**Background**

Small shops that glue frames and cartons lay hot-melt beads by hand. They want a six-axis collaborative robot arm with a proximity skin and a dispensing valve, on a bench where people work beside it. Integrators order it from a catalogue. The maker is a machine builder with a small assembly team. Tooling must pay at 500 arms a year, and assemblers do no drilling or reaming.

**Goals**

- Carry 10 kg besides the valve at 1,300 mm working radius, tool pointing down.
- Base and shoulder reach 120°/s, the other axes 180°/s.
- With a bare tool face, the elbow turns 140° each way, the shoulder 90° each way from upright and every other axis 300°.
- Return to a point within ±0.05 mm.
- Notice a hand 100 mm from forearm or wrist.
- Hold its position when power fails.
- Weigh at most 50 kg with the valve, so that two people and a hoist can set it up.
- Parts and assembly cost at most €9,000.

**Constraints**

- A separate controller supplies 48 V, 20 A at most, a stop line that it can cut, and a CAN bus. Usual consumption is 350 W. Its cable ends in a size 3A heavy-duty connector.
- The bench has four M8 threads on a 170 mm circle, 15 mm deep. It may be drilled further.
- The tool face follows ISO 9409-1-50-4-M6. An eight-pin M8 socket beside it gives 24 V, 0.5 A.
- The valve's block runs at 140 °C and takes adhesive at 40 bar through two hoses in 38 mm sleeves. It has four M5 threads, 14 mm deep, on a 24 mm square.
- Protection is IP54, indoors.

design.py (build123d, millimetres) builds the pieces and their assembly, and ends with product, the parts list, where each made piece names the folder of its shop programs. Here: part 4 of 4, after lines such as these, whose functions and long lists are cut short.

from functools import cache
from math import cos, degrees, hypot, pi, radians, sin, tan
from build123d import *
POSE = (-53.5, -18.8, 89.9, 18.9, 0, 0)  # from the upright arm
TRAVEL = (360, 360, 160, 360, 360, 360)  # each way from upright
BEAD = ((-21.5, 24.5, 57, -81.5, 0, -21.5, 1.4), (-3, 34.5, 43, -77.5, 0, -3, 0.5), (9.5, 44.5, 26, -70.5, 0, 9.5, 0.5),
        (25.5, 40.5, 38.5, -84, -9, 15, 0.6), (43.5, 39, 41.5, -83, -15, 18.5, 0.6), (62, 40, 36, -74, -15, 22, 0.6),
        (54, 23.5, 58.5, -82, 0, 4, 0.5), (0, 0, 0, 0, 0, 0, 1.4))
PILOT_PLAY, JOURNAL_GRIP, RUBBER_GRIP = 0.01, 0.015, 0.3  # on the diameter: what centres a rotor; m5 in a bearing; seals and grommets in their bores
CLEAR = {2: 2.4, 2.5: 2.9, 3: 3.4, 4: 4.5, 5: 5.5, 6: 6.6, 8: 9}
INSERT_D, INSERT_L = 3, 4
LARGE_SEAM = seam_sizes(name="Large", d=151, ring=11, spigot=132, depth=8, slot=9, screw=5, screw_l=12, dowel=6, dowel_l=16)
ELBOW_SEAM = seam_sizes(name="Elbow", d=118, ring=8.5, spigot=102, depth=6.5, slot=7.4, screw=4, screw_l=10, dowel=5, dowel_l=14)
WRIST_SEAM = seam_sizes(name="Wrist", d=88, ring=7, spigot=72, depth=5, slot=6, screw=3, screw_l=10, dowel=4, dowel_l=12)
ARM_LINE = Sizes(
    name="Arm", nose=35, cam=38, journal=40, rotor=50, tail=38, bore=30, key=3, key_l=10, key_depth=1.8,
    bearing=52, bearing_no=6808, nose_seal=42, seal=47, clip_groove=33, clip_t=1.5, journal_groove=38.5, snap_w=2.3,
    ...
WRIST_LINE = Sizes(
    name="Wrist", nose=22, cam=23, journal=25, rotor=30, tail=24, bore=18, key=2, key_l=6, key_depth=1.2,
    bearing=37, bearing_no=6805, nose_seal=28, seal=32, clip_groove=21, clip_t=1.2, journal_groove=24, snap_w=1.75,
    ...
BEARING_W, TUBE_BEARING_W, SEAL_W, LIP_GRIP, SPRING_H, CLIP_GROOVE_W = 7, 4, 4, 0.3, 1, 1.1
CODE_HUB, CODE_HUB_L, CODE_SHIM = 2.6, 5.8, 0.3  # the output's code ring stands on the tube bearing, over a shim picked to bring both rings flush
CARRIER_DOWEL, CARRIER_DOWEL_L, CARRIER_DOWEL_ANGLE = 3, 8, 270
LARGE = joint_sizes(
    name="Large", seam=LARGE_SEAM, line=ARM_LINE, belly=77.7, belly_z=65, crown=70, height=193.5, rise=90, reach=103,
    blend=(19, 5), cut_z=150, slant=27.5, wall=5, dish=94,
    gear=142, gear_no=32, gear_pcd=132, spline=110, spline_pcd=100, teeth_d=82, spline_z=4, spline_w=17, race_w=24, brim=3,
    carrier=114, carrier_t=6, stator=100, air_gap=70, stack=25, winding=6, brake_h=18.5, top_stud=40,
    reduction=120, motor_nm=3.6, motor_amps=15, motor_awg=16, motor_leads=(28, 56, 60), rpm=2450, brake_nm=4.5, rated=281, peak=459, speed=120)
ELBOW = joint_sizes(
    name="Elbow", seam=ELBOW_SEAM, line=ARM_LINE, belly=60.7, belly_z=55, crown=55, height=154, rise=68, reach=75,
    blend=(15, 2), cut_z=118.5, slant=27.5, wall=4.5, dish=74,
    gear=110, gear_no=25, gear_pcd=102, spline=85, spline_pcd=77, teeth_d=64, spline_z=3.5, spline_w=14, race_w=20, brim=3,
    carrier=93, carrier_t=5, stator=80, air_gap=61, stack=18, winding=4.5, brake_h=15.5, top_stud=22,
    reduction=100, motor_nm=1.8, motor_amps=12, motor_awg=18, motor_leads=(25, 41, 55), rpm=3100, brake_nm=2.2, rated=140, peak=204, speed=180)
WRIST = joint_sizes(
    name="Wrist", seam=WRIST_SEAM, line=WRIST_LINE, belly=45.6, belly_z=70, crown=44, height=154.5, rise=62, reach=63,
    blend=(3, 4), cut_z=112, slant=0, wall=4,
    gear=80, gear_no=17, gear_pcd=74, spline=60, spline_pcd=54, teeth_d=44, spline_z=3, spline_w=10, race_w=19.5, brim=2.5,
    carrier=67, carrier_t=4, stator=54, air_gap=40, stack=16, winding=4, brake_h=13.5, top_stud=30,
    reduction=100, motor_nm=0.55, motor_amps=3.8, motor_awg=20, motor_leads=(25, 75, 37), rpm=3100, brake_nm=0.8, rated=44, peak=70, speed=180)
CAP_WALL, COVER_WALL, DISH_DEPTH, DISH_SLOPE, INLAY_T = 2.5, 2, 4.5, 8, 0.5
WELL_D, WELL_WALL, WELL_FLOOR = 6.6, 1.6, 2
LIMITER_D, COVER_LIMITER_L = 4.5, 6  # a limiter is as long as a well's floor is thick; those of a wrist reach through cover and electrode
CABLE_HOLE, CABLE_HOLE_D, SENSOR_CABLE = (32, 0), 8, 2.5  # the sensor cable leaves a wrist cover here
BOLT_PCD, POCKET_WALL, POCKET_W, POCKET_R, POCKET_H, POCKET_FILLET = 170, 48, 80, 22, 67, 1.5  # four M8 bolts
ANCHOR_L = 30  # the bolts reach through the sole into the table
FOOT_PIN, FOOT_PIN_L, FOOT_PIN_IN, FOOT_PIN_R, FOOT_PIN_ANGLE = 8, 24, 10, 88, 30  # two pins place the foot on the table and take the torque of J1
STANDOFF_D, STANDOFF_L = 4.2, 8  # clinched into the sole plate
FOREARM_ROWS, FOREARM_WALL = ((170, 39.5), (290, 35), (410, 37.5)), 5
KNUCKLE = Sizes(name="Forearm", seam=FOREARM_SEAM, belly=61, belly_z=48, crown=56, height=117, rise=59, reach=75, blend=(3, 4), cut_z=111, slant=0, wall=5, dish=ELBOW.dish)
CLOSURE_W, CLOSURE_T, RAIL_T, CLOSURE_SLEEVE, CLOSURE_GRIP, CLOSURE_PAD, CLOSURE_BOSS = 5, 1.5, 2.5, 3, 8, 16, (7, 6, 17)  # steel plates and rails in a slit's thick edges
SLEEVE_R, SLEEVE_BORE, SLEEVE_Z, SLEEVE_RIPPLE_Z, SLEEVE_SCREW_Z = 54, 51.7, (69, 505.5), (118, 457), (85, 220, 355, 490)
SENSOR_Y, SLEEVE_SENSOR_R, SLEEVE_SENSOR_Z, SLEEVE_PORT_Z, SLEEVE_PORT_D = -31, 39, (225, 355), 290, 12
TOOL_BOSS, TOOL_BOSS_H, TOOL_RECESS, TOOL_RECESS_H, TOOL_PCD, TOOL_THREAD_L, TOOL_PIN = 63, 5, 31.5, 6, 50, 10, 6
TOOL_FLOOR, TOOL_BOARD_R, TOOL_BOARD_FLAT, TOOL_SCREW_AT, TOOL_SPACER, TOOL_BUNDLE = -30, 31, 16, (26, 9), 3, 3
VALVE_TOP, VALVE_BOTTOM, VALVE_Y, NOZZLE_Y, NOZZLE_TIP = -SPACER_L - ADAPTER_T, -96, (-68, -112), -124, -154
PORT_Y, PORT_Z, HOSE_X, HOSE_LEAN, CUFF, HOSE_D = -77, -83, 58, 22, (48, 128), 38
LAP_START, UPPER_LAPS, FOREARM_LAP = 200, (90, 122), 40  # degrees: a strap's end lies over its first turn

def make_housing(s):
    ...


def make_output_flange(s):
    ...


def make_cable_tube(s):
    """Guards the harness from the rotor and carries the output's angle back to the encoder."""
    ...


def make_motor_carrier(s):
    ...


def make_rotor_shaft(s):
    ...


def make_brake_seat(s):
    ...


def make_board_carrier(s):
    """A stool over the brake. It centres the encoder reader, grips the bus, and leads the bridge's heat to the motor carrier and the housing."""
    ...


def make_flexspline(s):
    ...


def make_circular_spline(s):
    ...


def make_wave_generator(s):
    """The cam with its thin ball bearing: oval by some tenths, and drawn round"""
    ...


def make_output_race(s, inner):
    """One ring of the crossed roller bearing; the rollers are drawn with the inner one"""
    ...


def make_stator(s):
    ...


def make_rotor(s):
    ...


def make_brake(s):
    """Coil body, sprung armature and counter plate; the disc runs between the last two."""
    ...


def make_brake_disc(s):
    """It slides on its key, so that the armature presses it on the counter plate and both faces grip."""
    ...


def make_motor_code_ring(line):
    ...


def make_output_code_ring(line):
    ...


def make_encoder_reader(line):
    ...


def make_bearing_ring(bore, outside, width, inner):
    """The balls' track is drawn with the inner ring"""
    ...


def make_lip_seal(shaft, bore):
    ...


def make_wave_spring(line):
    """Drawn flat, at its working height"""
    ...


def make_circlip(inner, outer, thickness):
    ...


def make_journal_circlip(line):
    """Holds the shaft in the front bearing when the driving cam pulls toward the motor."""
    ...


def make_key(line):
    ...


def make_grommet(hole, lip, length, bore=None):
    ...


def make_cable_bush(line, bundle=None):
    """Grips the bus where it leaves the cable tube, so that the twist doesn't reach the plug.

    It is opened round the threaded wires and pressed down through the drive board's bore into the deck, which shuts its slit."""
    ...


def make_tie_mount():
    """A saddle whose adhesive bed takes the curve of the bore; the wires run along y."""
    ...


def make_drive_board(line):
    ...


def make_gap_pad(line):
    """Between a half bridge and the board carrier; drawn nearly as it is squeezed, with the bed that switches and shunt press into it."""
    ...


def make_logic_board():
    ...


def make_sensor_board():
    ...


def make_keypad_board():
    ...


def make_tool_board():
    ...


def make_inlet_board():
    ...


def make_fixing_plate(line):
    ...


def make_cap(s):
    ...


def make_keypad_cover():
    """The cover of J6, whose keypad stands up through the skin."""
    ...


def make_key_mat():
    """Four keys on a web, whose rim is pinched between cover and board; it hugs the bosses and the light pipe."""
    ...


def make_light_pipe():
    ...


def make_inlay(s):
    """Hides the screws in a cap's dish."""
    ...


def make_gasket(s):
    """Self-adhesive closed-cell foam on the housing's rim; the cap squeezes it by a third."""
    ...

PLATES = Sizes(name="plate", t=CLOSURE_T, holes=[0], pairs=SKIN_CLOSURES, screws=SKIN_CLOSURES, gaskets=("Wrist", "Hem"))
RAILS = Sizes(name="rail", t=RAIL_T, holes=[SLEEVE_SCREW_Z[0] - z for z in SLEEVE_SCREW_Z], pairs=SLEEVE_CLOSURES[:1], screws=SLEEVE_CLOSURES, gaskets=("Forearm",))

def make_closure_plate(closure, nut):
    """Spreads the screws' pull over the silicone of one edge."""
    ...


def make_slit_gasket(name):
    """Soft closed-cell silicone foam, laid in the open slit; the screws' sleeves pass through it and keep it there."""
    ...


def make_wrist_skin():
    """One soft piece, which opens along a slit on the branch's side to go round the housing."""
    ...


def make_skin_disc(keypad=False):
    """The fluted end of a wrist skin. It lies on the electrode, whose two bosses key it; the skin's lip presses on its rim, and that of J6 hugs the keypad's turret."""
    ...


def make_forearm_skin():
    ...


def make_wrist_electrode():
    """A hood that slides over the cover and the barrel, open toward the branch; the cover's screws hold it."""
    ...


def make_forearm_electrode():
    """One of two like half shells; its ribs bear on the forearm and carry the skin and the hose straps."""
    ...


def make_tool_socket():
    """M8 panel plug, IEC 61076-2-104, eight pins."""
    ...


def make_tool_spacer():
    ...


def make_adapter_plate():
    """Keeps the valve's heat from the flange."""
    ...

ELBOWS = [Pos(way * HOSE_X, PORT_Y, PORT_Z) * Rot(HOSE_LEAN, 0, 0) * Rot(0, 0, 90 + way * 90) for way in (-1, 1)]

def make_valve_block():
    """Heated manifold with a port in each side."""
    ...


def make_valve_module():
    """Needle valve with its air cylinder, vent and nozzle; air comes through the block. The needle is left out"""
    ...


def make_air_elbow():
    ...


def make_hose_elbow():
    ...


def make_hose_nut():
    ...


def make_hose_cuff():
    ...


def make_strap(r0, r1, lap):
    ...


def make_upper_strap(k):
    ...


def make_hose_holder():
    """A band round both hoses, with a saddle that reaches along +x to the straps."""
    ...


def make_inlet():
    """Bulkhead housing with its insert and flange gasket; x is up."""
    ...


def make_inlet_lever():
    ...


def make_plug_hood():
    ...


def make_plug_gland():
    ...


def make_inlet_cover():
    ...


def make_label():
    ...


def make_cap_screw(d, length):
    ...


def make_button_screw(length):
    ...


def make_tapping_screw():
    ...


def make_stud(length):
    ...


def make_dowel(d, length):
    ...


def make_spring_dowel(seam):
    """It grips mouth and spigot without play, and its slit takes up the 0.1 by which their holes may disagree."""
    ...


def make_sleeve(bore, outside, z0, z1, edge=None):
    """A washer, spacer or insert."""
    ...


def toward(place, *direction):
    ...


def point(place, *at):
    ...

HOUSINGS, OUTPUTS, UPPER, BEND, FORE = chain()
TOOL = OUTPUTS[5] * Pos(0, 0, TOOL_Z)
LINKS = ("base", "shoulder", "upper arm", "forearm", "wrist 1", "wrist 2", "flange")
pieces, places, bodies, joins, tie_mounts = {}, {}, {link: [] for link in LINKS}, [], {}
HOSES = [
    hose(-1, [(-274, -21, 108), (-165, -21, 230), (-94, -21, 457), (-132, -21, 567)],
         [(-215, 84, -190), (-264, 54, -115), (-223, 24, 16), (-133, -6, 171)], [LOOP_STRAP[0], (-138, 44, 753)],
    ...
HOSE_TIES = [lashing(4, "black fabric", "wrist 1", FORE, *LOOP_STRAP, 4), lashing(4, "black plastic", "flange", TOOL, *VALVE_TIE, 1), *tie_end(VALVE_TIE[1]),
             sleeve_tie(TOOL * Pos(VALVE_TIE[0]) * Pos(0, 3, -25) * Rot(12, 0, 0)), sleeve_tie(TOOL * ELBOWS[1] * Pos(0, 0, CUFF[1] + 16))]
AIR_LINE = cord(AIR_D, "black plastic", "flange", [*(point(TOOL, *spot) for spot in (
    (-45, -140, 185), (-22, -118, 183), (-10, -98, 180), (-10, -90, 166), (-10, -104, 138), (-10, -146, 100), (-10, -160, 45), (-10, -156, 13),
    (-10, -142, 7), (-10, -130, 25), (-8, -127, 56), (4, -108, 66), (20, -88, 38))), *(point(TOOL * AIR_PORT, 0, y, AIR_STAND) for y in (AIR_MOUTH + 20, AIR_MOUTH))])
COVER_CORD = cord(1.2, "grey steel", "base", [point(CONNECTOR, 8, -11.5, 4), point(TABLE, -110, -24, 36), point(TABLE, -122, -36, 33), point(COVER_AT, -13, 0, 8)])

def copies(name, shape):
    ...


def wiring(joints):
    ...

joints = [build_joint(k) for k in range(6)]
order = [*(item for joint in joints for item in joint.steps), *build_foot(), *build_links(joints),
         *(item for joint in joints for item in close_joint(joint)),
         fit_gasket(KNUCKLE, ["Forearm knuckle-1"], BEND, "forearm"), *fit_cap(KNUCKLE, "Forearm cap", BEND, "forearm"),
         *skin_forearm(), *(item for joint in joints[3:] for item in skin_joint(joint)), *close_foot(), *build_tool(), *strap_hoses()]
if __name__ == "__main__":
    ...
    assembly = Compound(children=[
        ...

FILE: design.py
        *copies("Elbow housing", make_housing(ELBOW)),  # Elbow housing
        *copies("Elbow motor carrier", make_motor_carrier(ELBOW)),  # Elbow motor carrier
        *copies("Elbow brake seat", make_brake_seat(ELBOW)),  # Elbow brake seat
        *copies("Elbow board carrier", make_board_carrier(ELBOW)),  # Elbow board carrier
        *copies("Elbow rotor shaft", make_rotor_shaft(ELBOW)),  # Elbow rotor shaft
        *copies("Elbow output flange", make_output_flange(ELBOW)),  # Elbow output flange
        *copies("Elbow cable tube", make_cable_tube(ELBOW)),  # Elbow cable tube
        *copies("Elbow stator", make_stator(ELBOW)),  # Elbow stator
        *copies("Elbow rotor", make_rotor(ELBOW)),  # Elbow rotor
        *copies("Elbow flexspline", make_flexspline(ELBOW)),  # Elbow flexspline
        *copies("Elbow circular spline", make_circular_spline(ELBOW)),  # Elbow circular spline
        *copies("Elbow wave generator", make_wave_generator(ELBOW)),  # Elbow wave generator
        *copies("Elbow brake", make_brake(ELBOW)),  # Elbow brake
        *copies("Elbow brake disc", make_brake_disc(ELBOW)),  # Elbow brake disc
        *copies("Elbow gasket", make_gasket(ELBOW)),  # Elbow gasket
        *copies("Elbow output bearing outer ring", make_output_race(ELBOW, inner=False)),  # Elbow output bearing outer ring
        *copies("Elbow output bearing inner ring", make_output_race(ELBOW, inner=True)),  # Elbow output bearing inner ring
        *copies("Elbow seam seal", make_lip_seal(ELBOW_SEAM.spigot, ELBOW.gear + 2)),  # Elbow seam seal
        *copies("Wrist housing", make_housing(WRIST)),  # Wrist housing
        *copies("Wrist motor carrier", make_motor_carrier(WRIST)),  # Wrist motor carrier
        *copies("Wrist brake seat", make_brake_seat(WRIST)),  # Wrist brake seat
        *copies("Wrist board carrier", make_board_carrier(WRIST)),  # Wrist board carrier
        *copies("Wrist rotor shaft", make_rotor_shaft(WRIST)),  # Wrist rotor shaft
        *copies("Wrist output flange", make_output_flange(WRIST)),  # Wrist output flange
        *copies("Wrist cable tube", make_cable_tube(WRIST)),  # Wrist cable tube
        *copies("Wrist stator", make_stator(WRIST)),  # Wrist stator
        *copies("Wrist rotor", make_rotor(WRIST)),  # Wrist rotor
        *copies("Wrist flexspline", make_flexspline(WRIST)),  # Wrist flexspline
        *copies("Wrist circular spline", make_circular_spline(WRIST)),  # Wrist circular spline
        *copies("Wrist wave generator", make_wave_generator(WRIST)),  # Wrist wave generator
        *copies("Wrist brake", make_brake(WRIST)),  # Wrist brake
        *copies("Wrist brake disc", make_brake_disc(WRIST)),  # Wrist brake disc
        *copies("Wrist gasket", make_gasket(WRIST)),  # Wrist gasket
        *copies("Wrist output bearing outer ring", make_output_race(WRIST, inner=False)),  # Wrist output bearing outer ring
        *copies("Wrist output bearing inner ring", make_output_race(WRIST, inner=True)),  # Wrist output bearing inner ring
        *copies("Wrist seam seal", make_lip_seal(WRIST_SEAM.spigot, WRIST.gear + 2)),  # Wrist seam seal
        *copies("Arm rotor bearing inner ring", make_bearing_ring(ARM_LINE.journal, ARM_LINE.bearing, BEARING_W, inner=True)),  # Arm rotor bearing inner ring
        *copies("Arm tube bearing inner ring", make_bearing_ring(ARM_LINE.tube_end, ARM_LINE.tube_bearing, TUBE_BEARING_W, inner=True)),  # Arm tube bearing inner ring
        *copies("Arm rotor bearing outer ring", make_bearing_ring(ARM_LINE.journal, ARM_LINE.bearing, BEARING_W, inner=False)),  # Arm rotor bearing outer ring
        *copies("Arm tube bearing outer ring", make_bearing_ring(ARM_LINE.tube_end, ARM_LINE.tube_bearing, TUBE_BEARING_W, inner=False)),  # Arm tube bearing outer ring
        *copies("Arm wave spring", make_wave_spring(ARM_LINE)),  # Arm wave spring
        *copies("Arm cam circlip", make_circlip(ARM_LINE.clip_groove, ARM_LINE.nose + 5, ARM_LINE.clip_t)),  # Arm cam circlip
        *copies("Arm journal circlip", make_journal_circlip(ARM_LINE)),  # Arm journal circlip
        *copies("Arm tube circlip", make_circlip(ARM_LINE.tube_bearing - 2.4, ARM_LINE.tube_groove, 1)),  # Arm tube circlip
        *copies("Arm key", make_key(ARM_LINE)),  # Arm key
        *copies("Arm motor seal", make_lip_seal(ARM_LINE.journal, ARM_LINE.seal)),  # Arm motor seal
        *copies("Arm nose seal", make_lip_seal(ARM_LINE.nose, ARM_LINE.nose_seal)),  # Arm nose seal
        *copies("Arm grommet", make_grommet(ARM_LINE.tube_bore, ARM_LINE.tube_end, 5)),  # Arm grommet
        *copies("Arm motor encoder ring", make_motor_code_ring(ARM_LINE)),  # Arm motor encoder ring
        *copies("Arm output encoder ring", make_output_code_ring(ARM_LINE)),  # Arm output encoder ring
        *copies("Arm encoder reader", make_encoder_reader(ARM_LINE)),  # Arm encoder reader
        *copies("Arm encoder shim", make_sleeve(ARM_LINE.tube_end, ARM_LINE.tube_end + CODE_HUB, 0, CODE_SHIM)),  # Arm encoder shim
        *copies("Arm cable bush", make_cable_bush(ARM_LINE)),  # Arm cable bush
        *copies("Arm gap pad", make_gap_pad(ARM_LINE)),  # Arm gap pad
        *copies("Arm drive board", make_drive_board(ARM_LINE)),  # Arm drive board
        *copies("Arm fixing plate", make_fixing_plate(ARM_LINE)),  # Arm fixing plate
        *copies("Wrist rotor bearing inner ring", make_bearing_ring(WRIST_LINE.journal, WRIST_LINE.bearing, BEARING_W, inner=True)),  # Wrist rotor bearing inner ring
        *copies("Wrist tube bearing inner ring", make_bearing_ring(WRIST_LINE.tube_end, WRIST_LINE.tube_bearing, TUBE_BEARING_W, inner=True)),  # Wrist tube bearing inner ring
        *copies("Wrist rotor bearing outer ring", make_bearing_ring(WRIST_LINE.journal, WRIST_LINE.bearing, BEARING_W, inner=False)),  # Wrist rotor bearing outer ring
        *copies("Wrist tube bearing outer ring", make_bearing_ring(WRIST_LINE.tube_end, WRIST_LINE.tube_bearing, TUBE_BEARING_W, inner=False)),  # Wrist tube bearing outer ring
        *copies("Wrist wave spring", make_wave_spring(WRIST_LINE)),  # Wrist wave spring
        *copies("Wrist cam circlip", make_circlip(WRIST_LINE.clip_groove, WRIST_LINE.nose + 5, WRIST_LINE.clip_t)),  # Wrist cam circlip
        *copies("Wrist journal circlip", make_journal_circlip(WRIST_LINE)),  # Wrist journal circlip
        *copies("Wrist tube circlip", make_circlip(WRIST_LINE.tube_bearing - 2.4, WRIST_LINE.tube_groove, 1)),  # Wrist tube circlip
        *copies("Wrist key", make_key(WRIST_LINE)),  # Wrist key
        *copies("Wrist motor seal", make_lip_seal(WRIST_LINE.journal, WRIST_LINE.seal)),  # Wrist motor seal
        *copies("Wrist nose seal", make_lip_seal(WRIST_LINE.nose, WRIST_LINE.nose_seal)),  # Wrist nose seal
        *copies("Wrist grommet", make_grommet(WRIST_LINE.tube_bore, WRIST_LINE.tube_end, 5)),  # Wrist grommet
        *copies("Wrist motor encoder ring", make_motor_code_ring(WRIST_LINE)),  # Wrist motor encoder ring
        *copies("Wrist output encoder ring", make_output_code_ring(WRIST_LINE)),  # Wrist output encoder ring
        *copies("Wrist encoder reader", make_encoder_reader(WRIST_LINE)),  # Wrist encoder reader
        *copies("Wrist encoder shim", make_sleeve(WRIST_LINE.tube_end, WRIST_LINE.tube_end + CODE_HUB, 0, CODE_SHIM)),  # Wrist encoder shim
        *copies("Wrist cable bush", make_cable_bush(WRIST_LINE)),  # Wrist cable bush
        *copies("Wrist gap pad", make_gap_pad(WRIST_LINE)),  # Wrist gap pad
        *copies("Wrist drive board", make_drive_board(WRIST_LINE)),  # Wrist drive board
        *copies("Wrist fixing plate", make_fixing_plate(WRIST_LINE)),  # Wrist fixing plate
        *copies("Large cap", make_cap(LARGE)),  # Large cap
        *copies("Elbow cap", make_cap(ELBOW)),  # Elbow cap
        *copies("Forearm cap", make_cap(KNUCKLE)),  # Forearm cap
        *copies("Forearm gasket", make_gasket(KNUCKLE)),  # Forearm gasket
        *copies("Cover grommet", make_grommet(CABLE_HOLE_D, CABLE_HOLE_D + 3, COVER_WALL + 0.5, SENSOR_CABLE)),  # Cover grommet
        *copies("Wrist cover", make_cap(WRIST)),  # Wrist cover
        *copies("Large inlay", make_inlay(LARGE)),  # Large inlay
        *copies("Elbow inlay", make_inlay(ELBOW)),  # Elbow inlay
        *copies("Keypad skin disc", make_skin_disc(keypad=True)),  # Keypad skin disc
        *copies("Wrist electrode", make_wrist_electrode()),  # Wrist electrode
        *copies("Forearm electrode", make_forearm_electrode()),  # Forearm electrode
        *copies("Keypad cover", make_keypad_cover()),  # Keypad cover
        *copies("Key mat", make_key_mat()),  # Key mat
        *copies("Light pipe", make_light_pipe()),  # Light pipe
        *copies("Wrist skin", make_wrist_skin()),  # Wrist skin
        *copies("Skin disc", make_skin_disc()),  # Skin disc
        *copies("Forearm skin", make_forearm_skin()),  # Forearm skin
        *copies("Skin nut plate", make_closure_plate(PLATES, nut=True)),  # Skin nut plate
        *copies("Skin head plate", make_closure_plate(PLATES, nut=False)),  # Skin head plate
        *copies("Skin nut rail", make_closure_plate(RAILS, nut=True)),  # Skin nut rail
        *copies("Skin head rail", make_closure_plate(RAILS, nut=False)),  # Skin head rail
        *copies("Forearm slit gasket", make_slit_gasket("Forearm")),  # Forearm slit gasket
        *copies("Wrist slit gasket", make_slit_gasket("Wrist")),  # Wrist slit gasket
        *copies("Hem slit gasket", make_slit_gasket("Hem")),  # Hem slit gasket
        *copies("Port grommet", make_grommet(SLEEVE_PORT_D, SLEEVE_PORT_D + 4, FOREARM_WALL + 1, SENSOR_CABLE - RUBBER_GRIP)),  # Port grommet
        *copies("Logic board", make_logic_board()),  # Logic board
        *copies("Sensor board", make_sensor_board()),  # Sensor board
        *copies("Keypad board", make_keypad_board()),  # Keypad board
        *copies("Tool board", make_tool_board()),  # Tool board
        *copies("Inlet board", make_inlet_board()),  # Inlet board
        *copies("Tool cable bush", make_cable_bush(WRIST_LINE, TOOL_BUNDLE)),  # Tool cable bush
        *copies("Tie mount", make_tie_mount()),  # Tie mount
        *copies("Tool socket", make_tool_socket()),  # Tool socket
        *copies("Tool spacer", make_tool_spacer()),  # Tool spacer
        *copies("Adapter plate", make_adapter_plate()),  # Adapter plate
        *copies("Valve block", make_valve_block()),  # Valve block
        *copies("Valve module", make_valve_module()),  # Valve module
        *copies("Air elbow", make_air_elbow()),  # Air elbow
        *copies("Hose elbow", make_hose_elbow()),  # Hose elbow
        *copies("Hose nut", make_hose_nut()),  # Hose nut
        *copies("Hose cuff", make_hose_cuff()),  # Hose cuff
        *copies("Plug hood", make_plug_hood()),  # Plug hood
        *copies("Plug gland", make_plug_gland()),  # Plug gland
        *copies("Base connector", make_inlet()),  # Base connector
        *copies("Connector lever", make_inlet_lever()),  # Connector lever
        *copies("Connector cover", make_inlet_cover()),  # Connector cover
        *copies("Rating label", make_label()),  # Rating label
        *copies("Lower arm strap", make_upper_strap(0)),  # Lower arm strap
        *copies("Upper arm strap", make_upper_strap(1)),  # Upper arm strap
        *copies("Forearm strap", make_strap(SLEEVE_R, SLEEVE_R, FOREARM_LAP)),  # Forearm strap
        *copies("Hose holder", make_hose_holder()),  # Hose holder
        *copies("Screw M2x4", make_cap_screw(2, 4)),  # Screw M2x4
        *copies("Screw M2x5", make_cap_screw(2, 5)),  # Screw M2x5
        *copies("Screw M2x10", make_cap_screw(2, 10)),  # Screw M2x10
        *copies("Screw M2.5x10", make_cap_screw(2.5, 10)),  # Screw M2.5x10
        *copies("Screw M3x8", make_cap_screw(3, 8)),  # Screw M3x8
        *copies("Screw M3x10", make_cap_screw(3, 10)),  # Screw M3x10
        *copies("Screw M3x12", make_cap_screw(3, 12)),  # Screw M3x12
        *copies("Screw M3x20", make_cap_screw(3, 20)),  # Screw M3x20
        *copies("Screw M3x25", make_cap_screw(3, 25)),  # Screw M3x25
        *copies("Screw M3x30", make_cap_screw(3, 30)),  # Screw M3x30
        *copies("Screw M3x35", make_cap_screw(3, 35)),  # Screw M3x35

        *copies("Screw M3x40", make_cap_screw(3, 40)),  # Screw M3x40
        *copies("Screw M4x8", make_cap_screw(4, 8)),  # Screw M4x8
        *copies("Screw M4x10", make_cap_screw(4, 10)),  # Screw M4x10
        *copies("Screw M4x25", make_cap_screw(4, 25)),  # Screw M4x25
        *copies("Screw M4x35", make_cap_screw(4, 35)),  # Screw M4x35
        *copies("Screw M5x12", make_cap_screw(5, 12)),  # Screw M5x12
        *copies("Screw M5x25", make_cap_screw(5, 25)),  # Screw M5x25
        *copies("Screw M5x30", make_cap_screw(5, 30)),  # Screw M5x30
        *copies("Screw M5x40", make_cap_screw(5, 40)),  # Screw M5x40
        *copies("Screw M6x35", make_cap_screw(6, 35)),  # Screw M6x35
        *copies("Screw M8x30", make_cap_screw(8, ANCHOR_L)),  # Screw M8x30
        *copies("Stud M3x8", make_stud(8)),  # Stud M3x8
        *copies("Stud M3x22", make_stud(22)),  # Stud M3x22
        *copies("Stud M3x30", make_stud(30)),  # Stud M3x30
        *copies("Stud M3x40", make_stud(40)),  # Stud M3x40
        *copies("Standoff M3x8", make_sleeve(3, STANDOFF_D, 0, STANDOFF_L)),  # Standoff M3x8
        *copies("Dowel 3x8", make_dowel(CARRIER_DOWEL, CARRIER_DOWEL_L)),  # Dowel 3x8
        *copies("Spring dowel 4x12", make_spring_dowel(WRIST_SEAM)),  # Spring dowel 4x12
        *copies("Spring dowel 5x14", make_spring_dowel(ELBOW_SEAM)),  # Spring dowel 5x14
        *copies("Spring dowel 6x16", make_spring_dowel(LARGE_SEAM)),  # Spring dowel 6x16
        *copies("Dowel 8x24", make_dowel(FOOT_PIN, FOOT_PIN_L)),  # Dowel 8x24
        *copies("Button screw", make_button_screw(6)),  # Button screw
        *copies("Cover screw", make_button_screw(10)),  # Cover screw
        *copies("Tapping screw", make_tapping_screw()),  # Tapping screw
        *copies("Insert M2", make_sleeve(2, INSERT_D, -INSERT_L, 0)),  # Insert M2
        *copies("Skin sleeve", make_sleeve(2.2, CLOSURE_SLEEVE, -CLOSURE_GRIP / 2, CLOSURE_GRIP / 2)),  # Skin sleeve
        *copies("Limiter M3x2", make_sleeve(CLEAR[3], LIMITER_D, 0, WELL_FLOOR)),  # Limiter M3x2
        *copies("Limiter M3x6", make_sleeve(CLEAR[3], LIMITER_D, 0, COVER_LIMITER_L)),  # Limiter M3x6
        *copies("Board spacer", make_sleeve(2.7, 5, 0, TOOL_SPACER)),  # Board spacer
        *copies("Washer M5", make_sleeve(5.3, 15, 0, 1.2)),  # Washer M5
        *copies("Washer M6", make_sleeve(6.4, 12, 0, 1.6)),  # Washer M6
        *copies("Washer M8", make_sleeve(8.4, 14, 0, 1.6, 0.2)),  # Washer M8
    ])

    axes = [toward(at, 0, 0, 1 if k < 3 else -1) for k, at in enumerate(HOUSINGS)]
    anchors = [f"Screw M8x30-{k}" for k in (1, 2, 3, 4)]
    product = {
        "name": "Six-axis collaborative robot arm, 10 kg, with proximity skin and dispensing valve",
        "yearly": 500,
        "pieces": pieces,
        "bodies": bodies,
        "joins": joins,
        "joints": [
            *({"name": joint.name, "type": "hinge", "on": LINKS[k], "moves": LINKS[k + 1], "at": point(joint.at, 0, 0, joint.size.spline_top + 10),
               "axis": axes[k], "range": [-TRAVEL[k] - POSE[k], TRAVEL[k] - POSE[k]]} for k, joint in enumerate(joints)),
            *({"name": f"{joint.name} rotor", "type": "hinge", "on": joint.fixed, "moves": f"{joint.name} rotor",
               "at": point(joint.at, 0, 0, joint.size.floor_z), "axis": axis} for joint, axis in zip(joints, axes))],
        "couples": [{"follows": f"{joint.name} rotor", "drive": joint.name, "ratio": joint.size.ratio * (-1 if k < 2 else 1),
                     "between": [joint.cam, joint.flexspline if k < 2 else joint.spline], "unit": True} for k, joint in enumerate(joints)],
        "drives": [{"joint": joint.name, "by": [joint.stator, joint.rotor], "rated": joint.size.rated, "peak": joint.size.peak,
                    "speed": joint.size.speed, "brake": True} for joint in joints],
        "tools": [{"on": "Tool flange-1", "at": point(TOOL, 0, 0, 0), "payload_kg": 10}],
        # Rails: 48 V, 20 A at most and 12 A without end, from the controller through base connector and inlet board, and from drive board to drive board,
        #   with the 48 V stop rail (1.2 A while the brakes pull, 0.4 A after; 2 A fuse) and the CAN pair beside it. Each live wire has a slow fuse at both ends:
        #   5 A on the inlet and arm boards, 3 A on the wrist boards. Each drive board makes 3.3 V, 0.3 A for its chips, encoders and skin from the 48 V,
        #   and 12 V for its gates from the stop rail; the tool board makes its own 3.3 V from the 48 V, and 24 V, 0.6 A for the tool socket
        #   behind an electronic fuse of 0.75 A. Earth runs from the base connector's leading PE contact to its own screw in the foot.
        #   Braking energy goes back to the controller's chopper, which opens at 52 V and is never switched off the arm; each board has a surge clamp.
        # Each joint: the motor on its drive board's three-phase bridge, its thermistor on an analogue input, the brake between two switches behind a 0.5 A fuse,
        #   both encoders on the SPI port.
        # Skin: each electrode and its guard on a sensor board, these and the keypad on the logic boards of J4 to J6, those on the drive boards' serial ports.
        # Stop: the button is on the controller, whose two safety relays cut the stop rail. No motor can feed that rail, so the gates lose their supply
        #   and the brakes close by their springs; the contactors then cut the supply. The arm has no fan.
        "harnesses": wiring(joints),
        "cables": [*HOSES, *HOSE_TIES, AIR_LINE, COVER_CORD],  # with these hoses on, the cell uses only a part of the wrist's and the base's travel
        "order": order,
        "show": [{"move": {joint.name: angle for joint, angle in zip(joints, angles)}, "seconds": seconds, "steady": seconds < 1} for *angles, seconds in BEAD],
        "carries": [{"on": ["Tool flange-1"], "newtons": 98}],
        "stands": False,
        "mounted": ["Foot-1", *anchors],
        "part_of": "dispensing cell, whose table the foot is bolted to",
        "spec": {"grams": 43000 + 1400,  # the skinned arm, and an estimate for valve, plate and fittings
                 "volts": 48, "watts": 350, "ip": 54, "mates": [["Tool flange-1", f"PCD {TOOL_PCD}"], ["Foot-1", f"PCD {BOLT_PCD}"]],
                 "hot": {"Valve block-1": 140},
                 "flows": [{"of": "hot-melt adhesive", "bar": 40, "in": point(TOOL * ELBOWS[0], 0, 0, CUFF[1] - 3),
                            "out": point(TOOL, 0, NOZZLE_Y, NOZZLE_TIP + 2), "bore": 1}]},
    }
